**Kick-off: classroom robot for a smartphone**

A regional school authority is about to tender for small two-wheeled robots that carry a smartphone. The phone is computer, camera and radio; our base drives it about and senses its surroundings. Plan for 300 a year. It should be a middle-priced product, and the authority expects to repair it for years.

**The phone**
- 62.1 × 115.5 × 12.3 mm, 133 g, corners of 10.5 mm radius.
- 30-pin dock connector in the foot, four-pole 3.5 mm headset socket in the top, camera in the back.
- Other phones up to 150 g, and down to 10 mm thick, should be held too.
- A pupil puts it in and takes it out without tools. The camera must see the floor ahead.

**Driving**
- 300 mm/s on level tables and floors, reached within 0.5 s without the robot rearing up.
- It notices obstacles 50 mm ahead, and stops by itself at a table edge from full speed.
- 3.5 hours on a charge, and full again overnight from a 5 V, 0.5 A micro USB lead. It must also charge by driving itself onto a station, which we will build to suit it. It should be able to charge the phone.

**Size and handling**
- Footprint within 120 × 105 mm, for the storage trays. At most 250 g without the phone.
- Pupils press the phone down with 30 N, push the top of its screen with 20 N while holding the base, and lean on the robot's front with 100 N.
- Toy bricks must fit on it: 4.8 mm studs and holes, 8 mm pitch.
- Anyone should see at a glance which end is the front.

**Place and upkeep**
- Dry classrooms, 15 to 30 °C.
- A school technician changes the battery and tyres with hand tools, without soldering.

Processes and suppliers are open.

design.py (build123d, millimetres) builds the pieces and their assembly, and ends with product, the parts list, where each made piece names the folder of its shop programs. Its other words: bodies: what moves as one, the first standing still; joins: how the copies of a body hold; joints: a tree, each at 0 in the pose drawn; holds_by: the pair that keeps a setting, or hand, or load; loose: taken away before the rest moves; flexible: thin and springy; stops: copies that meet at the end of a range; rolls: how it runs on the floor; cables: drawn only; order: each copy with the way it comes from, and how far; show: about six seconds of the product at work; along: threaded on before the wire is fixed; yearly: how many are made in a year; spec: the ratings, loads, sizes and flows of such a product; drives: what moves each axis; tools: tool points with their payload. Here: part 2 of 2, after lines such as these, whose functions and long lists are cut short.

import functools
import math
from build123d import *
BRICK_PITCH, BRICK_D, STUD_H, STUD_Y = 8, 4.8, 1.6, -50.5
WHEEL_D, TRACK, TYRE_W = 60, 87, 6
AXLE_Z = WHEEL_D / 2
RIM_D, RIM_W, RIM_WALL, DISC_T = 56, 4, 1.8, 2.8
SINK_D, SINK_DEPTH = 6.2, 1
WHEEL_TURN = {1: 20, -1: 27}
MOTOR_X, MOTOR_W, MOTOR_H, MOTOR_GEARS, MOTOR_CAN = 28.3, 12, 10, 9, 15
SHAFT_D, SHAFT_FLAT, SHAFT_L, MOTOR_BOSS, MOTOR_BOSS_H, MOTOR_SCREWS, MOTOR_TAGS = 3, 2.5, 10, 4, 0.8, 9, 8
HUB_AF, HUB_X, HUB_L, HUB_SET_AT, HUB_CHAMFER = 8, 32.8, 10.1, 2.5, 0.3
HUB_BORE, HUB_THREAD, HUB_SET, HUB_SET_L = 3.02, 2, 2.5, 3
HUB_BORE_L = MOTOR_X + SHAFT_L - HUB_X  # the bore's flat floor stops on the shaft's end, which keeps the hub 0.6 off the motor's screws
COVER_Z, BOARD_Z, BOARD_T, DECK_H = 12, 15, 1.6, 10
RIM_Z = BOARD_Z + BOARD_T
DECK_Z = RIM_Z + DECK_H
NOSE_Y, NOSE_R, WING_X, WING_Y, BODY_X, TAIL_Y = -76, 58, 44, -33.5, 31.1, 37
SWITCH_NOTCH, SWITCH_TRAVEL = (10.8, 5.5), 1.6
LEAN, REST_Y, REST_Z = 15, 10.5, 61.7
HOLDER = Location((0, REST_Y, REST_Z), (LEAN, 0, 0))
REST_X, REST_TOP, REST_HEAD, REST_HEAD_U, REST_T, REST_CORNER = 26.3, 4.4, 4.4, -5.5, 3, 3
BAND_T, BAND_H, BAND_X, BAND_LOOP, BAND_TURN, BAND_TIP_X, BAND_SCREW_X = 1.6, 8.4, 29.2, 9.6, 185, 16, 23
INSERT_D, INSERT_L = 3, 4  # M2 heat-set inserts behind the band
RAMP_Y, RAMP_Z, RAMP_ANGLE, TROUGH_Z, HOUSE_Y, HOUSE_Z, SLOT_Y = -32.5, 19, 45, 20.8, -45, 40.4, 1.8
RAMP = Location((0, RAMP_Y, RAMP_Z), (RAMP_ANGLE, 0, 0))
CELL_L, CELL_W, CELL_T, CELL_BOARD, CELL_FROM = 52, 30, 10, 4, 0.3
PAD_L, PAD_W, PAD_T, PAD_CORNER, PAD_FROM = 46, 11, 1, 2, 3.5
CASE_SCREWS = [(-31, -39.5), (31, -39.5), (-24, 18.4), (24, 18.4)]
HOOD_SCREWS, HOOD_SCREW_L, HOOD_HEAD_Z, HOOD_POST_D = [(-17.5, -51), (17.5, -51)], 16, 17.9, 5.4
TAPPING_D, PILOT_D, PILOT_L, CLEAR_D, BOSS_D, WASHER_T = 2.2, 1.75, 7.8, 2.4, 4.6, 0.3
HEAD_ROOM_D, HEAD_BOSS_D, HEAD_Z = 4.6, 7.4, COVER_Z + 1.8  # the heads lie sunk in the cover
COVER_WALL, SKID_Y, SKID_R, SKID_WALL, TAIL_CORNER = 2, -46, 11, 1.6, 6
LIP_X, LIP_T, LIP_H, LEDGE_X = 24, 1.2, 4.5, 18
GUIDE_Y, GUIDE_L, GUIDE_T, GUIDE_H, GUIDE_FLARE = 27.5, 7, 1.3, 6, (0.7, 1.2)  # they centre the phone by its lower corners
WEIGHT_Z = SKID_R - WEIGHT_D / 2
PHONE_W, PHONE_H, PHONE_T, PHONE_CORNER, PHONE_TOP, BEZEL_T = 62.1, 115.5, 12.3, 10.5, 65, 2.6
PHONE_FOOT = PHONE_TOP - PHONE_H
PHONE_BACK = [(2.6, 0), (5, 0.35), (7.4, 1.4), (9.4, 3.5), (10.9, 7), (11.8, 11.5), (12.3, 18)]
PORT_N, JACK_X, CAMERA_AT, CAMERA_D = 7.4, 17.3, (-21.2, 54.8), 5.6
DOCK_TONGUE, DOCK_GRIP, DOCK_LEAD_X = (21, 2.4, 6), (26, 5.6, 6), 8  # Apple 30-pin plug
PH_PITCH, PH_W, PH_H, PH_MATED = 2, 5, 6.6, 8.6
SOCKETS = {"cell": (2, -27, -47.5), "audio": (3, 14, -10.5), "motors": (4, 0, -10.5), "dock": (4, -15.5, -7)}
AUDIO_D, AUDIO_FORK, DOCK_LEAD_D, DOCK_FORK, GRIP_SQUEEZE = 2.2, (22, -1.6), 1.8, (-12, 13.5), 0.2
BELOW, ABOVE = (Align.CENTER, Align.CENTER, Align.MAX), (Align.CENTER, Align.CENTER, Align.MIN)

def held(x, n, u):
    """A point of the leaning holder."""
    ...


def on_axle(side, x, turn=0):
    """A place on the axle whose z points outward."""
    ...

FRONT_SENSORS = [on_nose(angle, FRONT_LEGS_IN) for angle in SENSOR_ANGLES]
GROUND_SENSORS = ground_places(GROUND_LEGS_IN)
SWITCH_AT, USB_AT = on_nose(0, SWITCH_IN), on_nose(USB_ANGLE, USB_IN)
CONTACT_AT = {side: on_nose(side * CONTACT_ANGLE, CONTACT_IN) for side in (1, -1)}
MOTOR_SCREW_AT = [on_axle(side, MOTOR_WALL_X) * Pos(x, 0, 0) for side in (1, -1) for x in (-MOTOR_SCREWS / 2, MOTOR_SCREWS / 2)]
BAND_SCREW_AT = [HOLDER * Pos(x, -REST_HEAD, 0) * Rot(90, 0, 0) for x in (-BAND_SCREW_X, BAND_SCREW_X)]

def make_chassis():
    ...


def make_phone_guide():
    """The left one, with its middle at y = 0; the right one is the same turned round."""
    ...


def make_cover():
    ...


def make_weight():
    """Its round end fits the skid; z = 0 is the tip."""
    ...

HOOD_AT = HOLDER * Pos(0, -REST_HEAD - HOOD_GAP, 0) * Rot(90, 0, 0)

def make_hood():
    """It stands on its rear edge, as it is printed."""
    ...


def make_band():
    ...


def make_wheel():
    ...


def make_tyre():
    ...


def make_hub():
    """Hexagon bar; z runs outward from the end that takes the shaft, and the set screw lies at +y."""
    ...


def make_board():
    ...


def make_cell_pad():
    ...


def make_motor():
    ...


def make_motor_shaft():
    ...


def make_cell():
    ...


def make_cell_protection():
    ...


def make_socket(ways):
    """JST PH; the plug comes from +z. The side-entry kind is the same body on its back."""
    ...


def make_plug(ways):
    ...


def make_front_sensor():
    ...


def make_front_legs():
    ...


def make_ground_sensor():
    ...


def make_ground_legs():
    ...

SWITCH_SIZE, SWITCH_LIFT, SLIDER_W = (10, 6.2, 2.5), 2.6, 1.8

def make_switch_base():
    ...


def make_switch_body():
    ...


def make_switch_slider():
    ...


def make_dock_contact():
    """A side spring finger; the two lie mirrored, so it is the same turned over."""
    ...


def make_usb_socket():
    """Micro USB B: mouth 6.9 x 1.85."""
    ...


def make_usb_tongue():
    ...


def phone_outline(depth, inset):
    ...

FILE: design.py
def phone_key(x, u, size):
    with BuildPart() as key:
        with Locations((x, PORT_N + 0.4, u)):
            Box(*size)
        fillet(key.edges(), 0.8)
    return key.part


def make_phone_sleep_key():
    return phone_key(-16.3, PHONE_TOP - 0.5, (10.5, 2.8, 2.4))


def make_phone_mute_key():
    return phone_key(PHONE_W / 2 - 0.4, 51, (2.6, 2.2, 5.5))


def make_phone_volume_key():
    return phone_key(PHONE_W / 2 - 0.4, 33.5, (2.6, 2.2, 18))


def camera_place():
    return Location((CAMERA_AT[0], 0.85, CAMERA_AT[1]), (83, -7, 0))


def make_phone_camera():
    with BuildPart() as ring:
        with Locations(camera_place()):
            Cylinder(CAMERA_D / 2, 2.4, align=BELOW)
            Cylinder(CAMERA_D / 2 - 0.5, 2.4, align=BELOW, mode=Mode.SUBTRACT)
    return ring.part


def make_phone():
    with BuildPart() as phone:
        loft([phone_outline(*row) for row in PHONE_BACK])
        add([make_phone_sleep_key(), make_phone_mute_key(), make_phone_volume_key(), make_phone_camera()], mode=Mode.SUBTRACT)
        with Locations((JACK_X, PORT_N, PHONE_TOP)):
            Cylinder(1.76, 14.5, align=BELOW, mode=Mode.SUBTRACT)
            with Locations((-5.8, 0, 0)):
                Cylinder(0.5, 2, align=BELOW, mode=Mode.SUBTRACT)  # SIM tray's pin hole
        with BuildSketch(Plane.XY.offset(PHONE_TOP)):
            with Locations((2.5, PORT_N)):
                SlotOverall(22, 2.6)
                SlotOverall(21.6, 2.2, mode=Mode.SUBTRACT)
        extrude(amount=-1, mode=Mode.SUBTRACT)
        with Locations((0, PORT_N, PHONE_FOOT)):
            Box(*[size + 0.1 for size in DOCK_TONGUE], align=ABOVE, mode=Mode.SUBTRACT)
    return phone.part


def make_phone_bezel():
    with BuildPart() as bezel:
        extrude(phone_outline(BEZEL_T, 0), amount=-BEZEL_T)
        fillet(bezel.faces().sort_by(Axis.Y)[-1].edges(), 1.8)
        extrude(phone_outline(BEZEL_T, 2), amount=-BEZEL_T, mode=Mode.SUBTRACT)
    return bezel.part


def make_phone_screen():
    with BuildPart() as screen:
        extrude(phone_outline(BEZEL_T, 2), amount=-BEZEL_T)
        with BuildSketch(Plane.XZ.offset(-PHONE_T)):
            with Locations((0, PHONE_FOOT + 10.5)):
                Circle(5.6)  # home key
            with Locations((0, PHONE_TOP - 10.5)):
                SlotOverall(11, 2)  # earpiece
        extrude(amount=0.5, mode=Mode.SUBTRACT)
    return screen.part


AUDIO_GRIP, AUDIO_RELIEF = (5.4, 11.5), (3.4, 5)


def make_audio_plug():
    """3.5 mm, four poles; z = 0 is the shoulder."""
    with BuildPart() as plug:
        Cylinder(AUDIO_GRIP[0] / 2, AUDIO_GRIP[1], align=ABOVE)
        fillet(plug.edges().group_by(Axis.Z)[-1], 0.5)
        Cylinder(AUDIO_RELIEF[0] / 2, AUDIO_GRIP[1] + AUDIO_RELIEF[1], align=ABOVE)
        Cylinder(1.75, 14, align=BELOW)
        chamfer(plug.edges().group_by(Axis.Z)[0], 0.8)
    return plug.part


def make_dock_plug():
    """Right-angle kind: the lead leaves the grip's side. z = 0 is the shoulder."""
    with BuildPart() as plug:
        with BuildSketch():
            RectangleRounded(*DOCK_GRIP[:2], 2)
        extrude(amount=-DOCK_GRIP[2])
        fillet(plug.edges().group_by(Axis.Z)[0], 1)
        Box(*DOCK_TONGUE, align=ABOVE)
        chamfer(plug.edges().group_by(Axis.Z)[-1], 0.3)
    return plug.part


# ---------------------------------------------------------------- bought: screws

def make_pan_screw(d, length, head_d, head_h, point):
    with BuildPart() as screw:
        with BuildSketch(Plane.XZ):
            with BuildLine():
                tip = 0.2 if point > 1 else d / 2 - point
                Polyline((0.3 * head_d, head_h), (0, head_h), (0, -length), (tip, -length), (d / 2, point - length), (d / 2, 0), (head_d / 2, 0), (head_d / 2, 0.42 * head_h))
                TangentArc((head_d / 2, 0.42 * head_h), (0.3 * head_d, head_h), tangent=(0, 1))
            make_face()
        revolve(axis=Axis.Z)
        with BuildSketch(Plane.XY.offset(head_h)):
            Rectangle(0.55 * head_d, 0.14 * head_d)
            Rectangle(0.14 * head_d, 0.55 * head_d)
        extrude(amount=-0.55 * head_h, mode=Mode.SUBTRACT)
    return screw.part


def make_set_screw():
    with BuildPart() as screw:
        Cylinder(HUB_SET / 2, HUB_SET_L, align=BELOW)
        chamfer(screw.edges().group_by(Axis.Z)[0], 0.3)
        with BuildSketch():
            RegularPolygon(0.65, 6, major_radius=False)
        extrude(amount=-1.2, mode=Mode.SUBTRACT)
    return screw.part


def make_washer():
    with BuildPart() as washer:
        Cylinder(2.5, WASHER_T, align=ABOVE)
        Hole(1.1)
    return washer.part


def make_insert():
    with BuildPart() as insert:
        Cylinder(INSERT_D / 2, INSERT_L, align=BELOW)
        Hole(1)
    return insert.part


SIDES = (1, -1)
CELL_AT = RAMP * Pos(0, CELL_FROM + CELL_W / 2, PAD_T)
SOCKET_POSE = {"cell": Rot(0, 0, 180), "audio": Location(), "motors": Rot(0, 0, 180), "dock": Pos(0, 0, PH_W / 2) * Rot(-90, 0, 0)}
SOCKET_AT = {name: Pos(x, y, RIM_Z) * SOCKET_POSE[name] for name, (_, x, y) in SOCKETS.items()}
DOCK_AT = HOLDER * Pos(0, PORT_N, PHONE_FOOT)


def on_wheel(side, x):
    return on_axle(side, x, WHEEL_TURN[side])


if __name__ == "__main__":
    wheel, tyre, hub, motor, shaft = make_wheel(), make_tyre(), make_hub(), make_motor(), make_motor_shaft()
    front_sensor, front_legs, ground_sensor, ground_legs = make_front_sensor(), make_front_legs(), make_ground_sensor(), make_ground_legs()
    contact, washer, set_screw = make_dock_contact(), make_washer(), make_set_screw()
    tapping_screw, band_screw, insert = make_pan_screw(TAPPING_D, 9.5, 4.2, 1.83, 1.76), make_pan_screw(2, 6, 4, 1.6, 0.24), make_insert()
    m2_screw, motor_screw, hood_screw = make_pan_screw(2, 5, 4, 1.6, 0.24), make_pan_screw(1.6, 4, 3.2, 1.3, 0.19), make_pan_screw(TAPPING_D, HOOD_SCREW_L, 4.2, 1.83, 1.76)
    upward, guide = Rot(180, 0, 0), make_phone_guide()
    assembly = Compound(children=[
        Location() * make_chassis(),  # Chassis-1
        Location() * make_cover(),  # Lower cover-1
        Pos(0, SKID_Y, WEIGHT_Z) * make_weight(),  # Nose weight-1
        *[Pos(0, GUIDE_Y, 0) * Rot(0, 0, 90 - side * 90) * guide for side in SIDES],  # Phone guide
        HOOD_AT * make_hood(),  # Hood-1
        HOLDER * make_band(),  # Holder band-1
        Pos(0, 0, BOARD_Z) * make_board(),  # Main board-1
        *[on_wheel(side, TRACK / 2) * wheel for side in SIDES],  # Wheel
        *[on_wheel(side, TRACK / 2) * tyre for side in SIDES],  # Tyre
        *[on_wheel(side, HUB_X) * hub for side in SIDES],  # Hub
        *[on_wheel(side, HUB_X + HUB_SET_AT) * Pos(0, SHAFT_FLAT - SHAFT_D / 2 + HUB_SET_L, 0) * Rot(-90, 0, 0) * set_screw for side in SIDES],  # Set screw
        *[on_wheel(side, (TRACK + RIM_W) / 2 - SINK_DEPTH) * m2_screw for side in SIDES],  # Wheel screw
        *[on_axle(side, MOTOR_X) * motor for side in SIDES],  # Gear motor
        *[on_wheel(side, MOTOR_X) * shaft for side in SIDES],  # Motor shaft
        *[at * motor_screw for at in MOTOR_SCREW_AT],  # Motor screw
        RAMP * Pos(0, PAD_FROM + PAD_W / 2, 0) * make_cell_pad(),  # Cell pad-1
        CELL_AT * Rot(0, 0, 180) * make_cell(),  # Cell-1
        CELL_AT * Rot(0, 0, 180) * make_cell_protection(),  # Cell protection-1
        *[at * front_sensor for at in FRONT_SENSORS],  # Proximity sensor
        *[at * front_legs for at in FRONT_SENSORS],  # Proximity sensor legs
        *[at * ground_sensor for at in GROUND_SENSORS],  # Ground sensor
        *[at * ground_legs for at in GROUND_SENSORS],  # Ground sensor legs
        SWITCH_AT * make_switch_base(),  # Switch base-1
        SWITCH_AT * make_switch_body(),  # Switch body-1
        SWITCH_AT * make_switch_slider(),  # Switch slider-1
        *[CONTACT_AT[side] * Pos(0, 0, 0.8) * Rot(0, 90 - side * 90, 0) * contact for side in SIDES],  # Charging contact
        USB_AT * make_usb_socket(),  # USB socket-1
        USB_AT * make_usb_tongue(),  # USB tongue-1
        SOCKET_AT["cell"] * make_socket(2),  # Two-way socket-1
        SOCKET_AT["cell"] * make_plug(2),  # Two-way plug-1
        SOCKET_AT["motors"] * make_socket(4),  # Motor lead socket-1
        SOCKET_AT["motors"] * make_plug(4),  # Motor lead plug-1
        SOCKET_AT["audio"] * make_socket(3),  # Audio lead socket-1
        SOCKET_AT["audio"] * make_plug(3),  # Audio lead plug-1
        SOCKET_AT["dock"] * make_socket(4),  # Dock lead socket-1
        SOCKET_AT["dock"] * make_plug(4),  # Dock lead plug-1
        DOCK_AT * make_dock_plug(),  # Dock plug-1
        *[Pos(x, y, HEAD_Z) * upward * tapping_screw for x, y in CASE_SCREWS],  # Case screw
        *[Pos(x, y, HOOD_HEAD_Z) * upward * hood_screw for x, y in HOOD_SCREWS],  # Hood screw
        *[at * Pos(0, 0, BAND_T) * washer for at in BAND_SCREW_AT],  # Band washer
        *[at * Pos(0, 0, BAND_T + WASHER_T) * band_screw for at in BAND_SCREW_AT],  # Band screw
        *[at * insert for at in BAND_SCREW_AT],  # Band insert
        HOLDER * make_phone(),  # Phone-1
        HOLDER * make_phone_bezel(),  # Phone bezel-1
        HOLDER * make_phone_screen(),  # Phone screen-1
        HOLDER * make_phone_camera(),  # Phone camera ring-1
        HOLDER * make_phone_sleep_key(),  # Phone sleep key-1
        HOLDER * make_phone_mute_key(),  # Phone mute key-1
        HOLDER * make_phone_volume_key(),  # Phone volume key-1
        HOLDER * Pos(JACK_X, PORT_N, PHONE_TOP) * make_audio_plug(),  # Audio plug-1
    ])


# ---------------------------------------------------------------- product

BLUE, MOTOR_NAME = "#2430a8 plastic", "micro metal gear motor N20, 3 V, 200 rpm"
CELL_NAME = "lithium polymer pouch cell 103050, 3.7 V, 1600 mAh, protected, with leads"
SENSOR_NAME, GROUND_NAME = "reflective infrared sensor TCRT1000", "reflective infrared sensor TCRT1010, bent legs"
SWITCH_NAME, USB_NAME, PHONE_NAME = "slide switch SPDT, 10 x 2.5, 1.6 mm travel, right angle, 12 V 0.5 A", "micro USB B socket, 5 V 1.8 A", "iPhone 3G smartphone"
UP, DOWN, ALONG_REST, OFF_REST = [0, 0, 1], [0, 0, -1], [0, -math.sin(math.radians(LEAN)), math.cos(math.radians(LEAN))], [0, -math.cos(math.radians(LEAN)), -math.sin(math.radians(LEAN))]
OFF_RAMP = [0, -math.sin(math.radians(RAMP_ANGLE)), math.cos(math.radians(RAMP_ANGLE))]
WHEELS = [(1, 1, "left wheel"), (2, -1, "right wheel")]
BOARD_SOCKETS = ["Two-way socket-1", "Motor lead socket-1", "Audio lead socket-1", "Dock lead socket-1"]
DOWN_REST = [-v for v in ALONG_REST]
PHONE_PARTS = ["Phone-1", "Phone bezel-1", "Phone screen-1", "Phone camera ring-1", "Phone sleep key-1", "Phone mute key-1", "Phone volume key-1"]


def unit(name, material, finish, grams, **more):
    return {"bought": name, "material": material, "finish": finish, "grams": grams, **more}


def copies(name, count):
    return [f"{name}-{k + 1}" for k in range(count)]


def tapped(d, pitch, start, end):
    return {"male": False, "d": d, "pitch": pitch, "from": start, "to": end}


def lead(d, finish, start, way, points, end, last_way):
    return {"d": d, "finish": finish, "through": [["body", list(start), list(way)], *[["body", list(p)] for p in points], ["body", list(end), list(last_way)]]}


def plug_top(name, pin=0):
    """Where a wire enters the plug, so many pitches from its middle."""
    return tuple((SOCKET_AT[name] * Pos(pin * PH_PITCH, 0, PH_MATED - 0.8)).position)


def motor_leads(side):
    """Both motors end in one plug, so left and right can't be swapped. The loops let it be held 12 above its socket."""
    x = side * (MOTOR_X - MOTOR_GEARS - MOTOR_CAN - 2.2)
    red = [(2.8, -7, 32.2), (5.4, -8.6, 35.6), (9, -11, 35.6), (9, -13.6, 32), (5.4, -12.6, 29.4)]
    black = [(1.5, 1.5, 34.4), (0.9, -3.5, 35), (0.8, -10, 36.4), (1, -13.4, 33.6), (1, -12.2, 29.4)]
    return [lead(0.9, "red plastic", (x, -MOTOR_TAGS / 2 - 0.2, AXLE_Z), (0, -1, 0.4), [(side * px, py, pz) for px, py, pz in red], plug_top("motors", -1.5 * side), DOWN),
            lead(0.9, "black plastic", (x, MOTOR_TAGS / 2, AXLE_Z + 0.9), UP, [(side * px, py, pz) for px, py, pz in black], plug_top("motors", -0.5 * side), DOWN)]


def cell_lead(pin, finish):
    """It loops through the right eye."""
    start, end = (CELL_AT * Pos(CELL_BOARD / 2 - CELL_L / 2 + 2 * pin, -4, CELL_T / 2 + 1.8)).position, plug_top("cell", -pin)
    return lead(1.4, finish, start, OFF_RAMP, [(start.X - 0.6, -35.5, 37.6), (end[0] + 1.2, -41.5, 37.6), (end[0], -46.4, 32.6)], end, DOWN)


AUDIO_INSIDE = [(14, -10.2, 33.5), (14.6, -8.4, 39.2), (17.5, -3.8, 42.1), (*AUDIO_FORK, HOUSE_Z + 1.8), (25.6, 0.2, 42.8), (27.6, 4, 44.5), (28.2, 8.6, 46.4), (29.1, 12.1, 49.2), (30.4, 12.9, 54.1)]
DOCK_WAY = [(-14, 7, 18.3), (*DOCK_FORK, BOARD_Z + 0.5), (-10, 18.4, 14), (-5, 20, 11.2), (1, 20, 9.6), (6.2, 22.6, 9.6)]
AUDIO_WAY = [(33, 2.2, -1.5), (36.2, 6, 5), (39.3, 5.5, 15), (39, 2, 28), (37.6, -3.5, 48), (35, -6, 65), (31.6, -7, 78), (26.5, -4.5, 87), (20, 3.5, 87.5)]

product = {
    "name": "A two-wheeled mobile robot that carries a smartphone",
    "yearly": 300,
    "pieces": {
        "Chassis": {"folder": "chassis", "material": "ABS", "finish": BLUE},
        "Lower cover": {"folder": "lower_cover", "material": "ABS", "finish": BLUE},
        "Nose weight": {"folder": "nose_weight", "material": "free-cutting steel 11SMnPb30", "finish": "zinc steel"},
        "Phone guide": {"folder": "phone_guide", "material": "ABS", "finish": BLUE},
        "Hood": {"folder": "hood", "material": "PETG", "finish": "#343434 matt plastic"},
        "Holder band": {"folder": "holder_band", "material": "acetal (POM)", "finish": "#242424 plastic", "flexible": True},
        "Main board": {"folder": "main_board", "material": "FR4", "finish": "green"},
        "Wheel": {"folder": "wheel", "material": "ABS", "finish": BLUE},
        "Tyre": {"folder": "tyre", "material": "rubber NR", "finish": "black rubber"},
        "Hub": {"folder": "hub", "material": "stainless steel 303", "finish": "stainless steel",
                "threads": [tapped(HUB_THREAD, 0.4, [0, 0, HUB_L], [0, 0, HUB_BORE_L]), tapped(HUB_SET, 0.45, [0, HUB_AF / 2, HUB_SET_AT], [0, HUB_BORE / 2, HUB_SET_AT])]},
        "Cell pad": {"folder": "cell_pad", "material": "foam", "finish": "grey foam"},
        # Set, wheel and motor screws are ordered with a nylon locking patch, which the names leave out
        "Set screw": {"bought": "ISO4026 M2.5x3"},
        "Wheel screw": {"bought": "ISO7045 M2x5"},
        "Motor screw": {"bought": "ISO7045 M1.6x4"},
        "Case screw": {"bought": "TAPPING 2.2x9.5"},
        "Hood screw": {"bought": f"TAPPING {TAPPING_D}x{HOOD_SCREW_L}"},
        "Band screw": {"bought": "ISO7045 M2x6"},
        "Band insert": {"bought": "INSERT M2x4"},
        "Band washer": {"bought": "ISO7089 M2"},
        "Gear motor": unit(MOTOR_NAME, "steel", "zinc steel", 8.5, threads=[tapped(1.6, 0.35, [x, 0, 0], [x, 0, -1.5]) for x in (-MOTOR_SCREWS / 2, MOTOR_SCREWS / 2)]),
        "Motor shaft": unit(MOTOR_NAME, "steel", "steel", 1.5),
        "Cell": unit(CELL_NAME, "foil pouch, lithium polymer", "silver foil", 30),
        "Cell protection": unit(CELL_NAME, "circuit board under polyimide tape", "yellow tape", 1),
        "Proximity sensor": unit(SENSOR_NAME, "epoxy", "#303030 plastic", 0.12),
        "Proximity sensor legs": unit(SENSOR_NAME, "copper", "tin", 0.05),
        "Ground sensor": unit(GROUND_NAME, "epoxy", "#303030 plastic", 0.12),
        "Ground sensor legs": unit(GROUND_NAME, "copper", "tin", 0.05),
        "Switch base": unit(SWITCH_NAME, "PA6 with brass pins", "black plastic", 0.3),
        "Switch body": unit(SWITCH_NAME, "PA6", "#b8403c plastic", 0.2),
        "Switch slider": unit(SWITCH_NAME, "pom", "black plastic", 0.03),
        "Charging contact": unit("side spring contact, gold plated, 2 A", "phosphor bronze", "gold", 0.1),
        "USB socket": unit(USB_NAME, "stainless steel", "nickel", 0.3),
        "USB tongue": unit(USB_NAME, "PA6", "black plastic", 0.02),
        "Two-way socket": unit("JST PH socket B2B-PH-SM4, 2 A", "PA6", "white plastic", 0.3),
        "Two-way plug": unit("JST PH plug PHR-2, 2 A", "PA6", "white plastic", 0.15),
        "Motor lead socket": unit("JST PH socket B4B-PH-SM4, 2 A", "PA6", "white plastic", 0.5),
        "Motor lead plug": unit("JST PH plug PHR-4, 2 A", "PA6", "white plastic", 0.25),
        "Audio lead socket": unit("JST PH socket B3B-PH-SM4, 2 A", "PA6", "white plastic", 0.4),
        "Audio lead plug": unit("JST PH plug PHR-3, 2 A", "PA6", "white plastic", 0.2),
        "Dock lead socket": unit("JST PH socket S4B-PH-SM4, side entry, 2 A", "PA6", "white plastic", 0.5),
        "Dock lead plug": unit("JST PH plug PHR-4, 2 A", "PA6", "white plastic", 0.25),
        "Dock plug": unit("30-pin dock plug, right angle, moulded on its lead", "PVC, brass", "white plastic", 2.5),
        "Audio plug": unit("3.5 mm four-pole audio plug, moulded on its lead", "PVC, brass", "white plastic", 3),
        "Phone": unit(PHONE_NAME, "PC", "#0c0c0c gloss plastic", 95, prop=True),
        "Phone bezel": unit(PHONE_NAME, "stainless steel", "chrome", 11, prop=True),
        "Phone screen": unit(PHONE_NAME, "glass", "#101418 gloss plastic", 26, prop=True),
        "Phone camera ring": unit(PHONE_NAME, "stainless steel", "chrome", 0.1, prop=True),
        "Phone sleep key": unit(PHONE_NAME, "stainless steel", "chrome", 0.3, prop=True),
        "Phone mute key": unit(PHONE_NAME, "stainless steel", "chrome", 0.2, prop=True),
        "Phone volume key": unit(PHONE_NAME, "stainless steel", "chrome", 0.4, prop=True),
    },
    "bodies": {"body": ["Chassis-1"], "switch": ["Switch slider-1"], "phone": PHONE_PARTS, "audio plug": ["Audio plug-1"], "dock plug": ["Dock plug-1"],
               **{name: [f"{piece}-{k}" for piece in ("Wheel", "Tyre", "Hub", "Set screw", "Wheel screw", "Motor shaft")] for k, _, name in WHEELS}},
    "joins": [*[[f"Tyre-{k}", f"Wheel-{k}", "press"] for k, _, _ in WHEELS], *[[insert, "Chassis-1", "press"] for insert in copies("Band insert", 2)],
              ["Cell pad-1", "Chassis-1", "glue"], ["Cell-1", "Cell pad-1", "glue"], ["Cell protection-1", "Cell-1", "solder"], ["Nose weight-1", "Lower cover-1", "glue"],
              *[[guide, "Lower cover-1", "press"] for guide in copies("Phone guide", 2)],
              *[[part, "Main board-1", "solder"] for part in copies("Proximity sensor legs", 4) + copies("Ground sensor legs", 6) + copies("Charging contact", 2) + BOARD_SOCKETS
                + ["Switch base-1", "USB socket-1"]],
              *[[socket.replace("socket", "plug"), socket, "press"] for socket in BOARD_SOCKETS]],
    "joints": [*[{"name": name, "type": "hinge", "on": "body", "moves": name, "at": [side * MOTOR_X, 0, AXLE_Z], "axis": [1, 0, 0]} for _, side, name in WHEELS],
               {"name": "power switch", "type": "slide", "on": "body", "moves": "switch", "at": list((SWITCH_AT * Pos(0, -SWITCH_SIZE[1] / 2, SWITCH_LIFT + SWITCH_SIZE[2] / 2)).position), "axis": [1, 0, 0],
                "range": [-SWITCH_TRAVEL, 0], "holds_by": ["Switch slider-1", "Switch body-1"]},
               {"name": "phone", "type": "slide", "on": "body", "moves": "phone", "at": list(held(0, PORT_N, 0)), "axis": ALONG_REST, "range": [0, 60], "loose": True},
               {"name": "audio plug", "type": "slide", "on": "phone", "moves": "audio plug", "at": list(held(JACK_X, PORT_N, PHONE_TOP)), "axis": ALONG_REST, "range": [0, 15], "loose": True},
               {"name": "dock plug", "type": "slide", "on": "phone", "moves": "dock plug", "at": list(DOCK_AT.position), "axis": DOWN_REST, "range": [0, DOCK_TONGUE[2] + 0.5], "loose": True}],
    "stops": [{"joint": "power switch", "at": at, "between": ["Switch slider-1", "Switch body-1"]} for at in (-SWITCH_TRAVEL, 0)],
    # 300 mm/s on a wheel of 60 is 573 degrees a second. The controller holds the motors to 3 V, and ramps the speed at 0.7 m/s2, so that the nose stays down.
    # It reads the ground sensors every 4 ms, and brakes by itself within 10 ms of an edge; only its report to the phone runs at 20 Hz.
    # In reverse it holds the robot to 50 mm/s, and to the distance that it has just come forward.
    "drives": [{"joint": name, "by": [f"Gear motor-{k}", f"Motor shaft-{k}"], "rated": 0.015, "peak": 0.06, "speed": 573} for k, _, name in WHEELS],
    "tools": [{"on": "Chassis-1", "at": list(held(0, PHONE_T / 2, PHONE_TOP - PHONE_H / 2)), "payload_kg": 0.15}],
    "rolls": {"along": [0, -1, 0], "wheels": [[name, f"Tyre-{k}"] for k, _, name in WHEELS]},
    # Rails: VBAT, the cell, 3.7 V 1.6 Ah, 1.5 A drawn in running, protected, over the cell pair to BT1 and its 2 A resettable fuse. VIN, 5 V: 0.5 A from the USB socket or up to 1.2 A from the contacts.
    #   The charger takes VIN to the cell alone, with 0.42 A or 1 A, and ends by current or by its timer. VPATH carries the loads: 4.2 V from VIN through a diode, or else the cell through a MOSFET.
    #   On the dock the cell gets 1 A; while the phone is charged too, an interlock on the board holds the cell to 0.42 A.
    #   VSYS, behind the slide switch's MOSFET, feeds the two bridges, the step-up and the regulator. +3V3, 0.4 A in pulses: controller and sensors.
    #   +5V, 0.5 A: the phone, through a current-limited switch and the dock lead from J8. On the USB socket alone, the controller holds that switch open and the motors off.
    # Left and right motor: a bridge each, 0.6 A at stall, over a pair each from J5; their back EMF goes to the controller in place of encoders.
    # The ten sensors are soldered to the board and read by the controller. Data to and from the phone: the audio lead from J7. The slide switch cuts the drives.
    "cables": [*motor_leads(1), *motor_leads(-1), cell_lead(0.5, "red plastic"), cell_lead(-0.5, "black plastic"),
               lead(AUDIO_D, "white plastic", plug_top("audio"), UP, [*AUDIO_INSIDE, *[held(*p) for p in AUDIO_WAY]], held(JACK_X, PORT_N, PHONE_TOP + AUDIO_GRIP[1] + AUDIO_RELIEF[1]), DOWN_REST),
               lead(DOCK_LEAD_D, "white plastic", plug_top("dock"), (0, 1, 0), DOCK_WAY, (DOCK_AT * Pos(DOCK_LEAD_X, -DOCK_GRIP[1] / 2, -DOCK_GRIP[2] / 2)).position, [-v for v in OFF_REST])],
    "order": [
        {"put": ["Chassis-1"]},
        {"put": copies("Band insert", 2), "from": OFF_REST, "travel": 8},
        *[{"put": [f"Gear motor-{k}", f"Motor shaft-{k}"], "from": DOWN, "travel": 25} for k, _, _ in WHEELS],
        *[{"put": [f"Motor screw-{2 * k - 1}", f"Motor screw-{2 * k}"], "from": [side, 0, 0], "travel": 15} for k, side, _ in WHEELS],
        *[step for k, side, _ in WHEELS for step in (
            {"put": [f"Hub-{k}"], "from": [side, 0, 0], "travel": 15},
            {"put": [f"Set screw-{k}"], "from": list((on_wheel(side, 0) * Pos(0, 1, 0)).position - on_wheel(side, 0).position), "travel": 12})],
        {"group": "cover", "steps": [{"put": ["Lower cover-1"]}, {"put": ["Nose weight-1"], "from": UP, "travel": 20},
                                      {"put": copies("Phone guide", 2), "from": UP, "travel": 8}]},
        {"group": "board", "steps": [
            {"put": ["Main board-1"]},
            {"put": BOARD_SOCKETS + copies("Charging contact", 2), "from": UP, "travel": 12},
            {"put": ["USB socket-1", "USB tongue-1"], "from": UP, "travel": 12},
            *[{"put": [f"Proximity sensor-{k}", f"Proximity sensor legs-{k}"], "from": UP, "travel": 12} for k in range(1, 5)],
            *[{"put": [f"Ground sensor-{k}", f"Ground sensor legs-{k}"], "from": DOWN, "travel": 12} for k in range(1, 7)],
            {"put": ["Switch base-1", "Switch body-1", "Switch slider-1"], "from": UP, "travel": 12},
            {"put": ["Dock lead plug-1"], "from": [0, 1, 0], "travel": 8},
            # The dock lead is then pressed into its fork, and its free plug dropped through the bay.
            {"put": ["@cover"], "from": DOWN, "travel": 15}]},
        {"put": ["@board"], "from": DOWN, "travel": 25},
        {"put": copies("Case screw", 4), "from": DOWN, "travel": 20},
        # These two go straight down through the open hatch; the audio lead is pressed into its fork afterwards, from above.
        {"put": ["Motor lead plug-1"], "from": UP, "travel": 12},
        {"put": ["Audio lead plug-1"], "from": UP, "travel": 40},
        {"put": ["Cell pad-1"], "from": OFF_RAMP, "travel": 20},
        {"put": ["Cell-1", "Cell protection-1"], "from": OFF_RAMP, "travel": 25},
        # The cell is plugged last, at the deck's level, and comes off first in service.
        {"put": ["Two-way plug-1"], "from": UP, "travel": 10},
        {"put": ["Hood-1"], "from": ALONG_REST, "travel": 45},
        {"put": copies("Hood screw", 2), "from": DOWN, "travel": 25},
        {"put": ["Holder band-1"], "from": ALONG_REST, "travel": 20},
        {"put": copies("Band washer", 2), "from": OFF_REST, "travel": 6},
        {"put": copies("Band screw", 2), "from": OFF_REST, "travel": 8},
        *[step for k, side, name in WHEELS for step in (
            {"group": name, "steps": [{"put": [f"Wheel-{k}"]}, {"put": [f"Tyre-{k}"], "from": [side, 0, 0], "travel": 12}]},
            {"put": [f"@{name}"], "from": [side, 0, 0], "travel": 20},
            {"put": [f"Wheel screw-{k}"], "from": [side, 0, 0], "travel": 10})],
        {"put": PHONE_PARTS, "from": ALONG_REST, "travel": 65},
        {"put": ["Dock plug-1"], "from": DOWN_REST, "travel": 7},
        {"put": ["Audio plug-1"], "from": ALONG_REST, "travel": 20}],
    "show": [{"move": {"power switch": -SWITCH_TRAVEL}, "seconds": 0.4}, {"move": {"power switch": 0}, "seconds": 0.4},
             {"move": {"roll": 190}, "seconds": 1.8},
             {"move": {"left wheel": 180, "right wheel": -180}, "seconds": 1.2}, {"move": {"left wheel": 0, "right wheel": 0}, "seconds": 1.2},
             {"move": {"roll": 0}, "seconds": 1.5}],
    "spec": {"size": [113, 93, None], "grams": 227, "volts": 3.7, "watts": 1.7, "run_hours": 3.5,
             "loads": [{"on": "Lower cover-1", "newtons": 30, "way": DOWN_REST, "at": list(held(LEDGE_X, PHONE_T - BEZEL_T, PHONE_FOOT))},
                       {"on": "Lower cover-1", "newtons": 23, "way": [0, 1, 0], "at": [LEDGE_X, TAIL_Y - LIP_T, BOARD_Z + LIP_H / 2]},
                       {"on": "Chassis-1", "newtons": 43, "way": OFF_REST, "at": list(held(0, 0, REST_TOP - 1))},
                       {"on": "Chassis-1", "newtons": 100, "way": DOWN, "at": [0, STUD_Y, DECK_Z]}]},
}
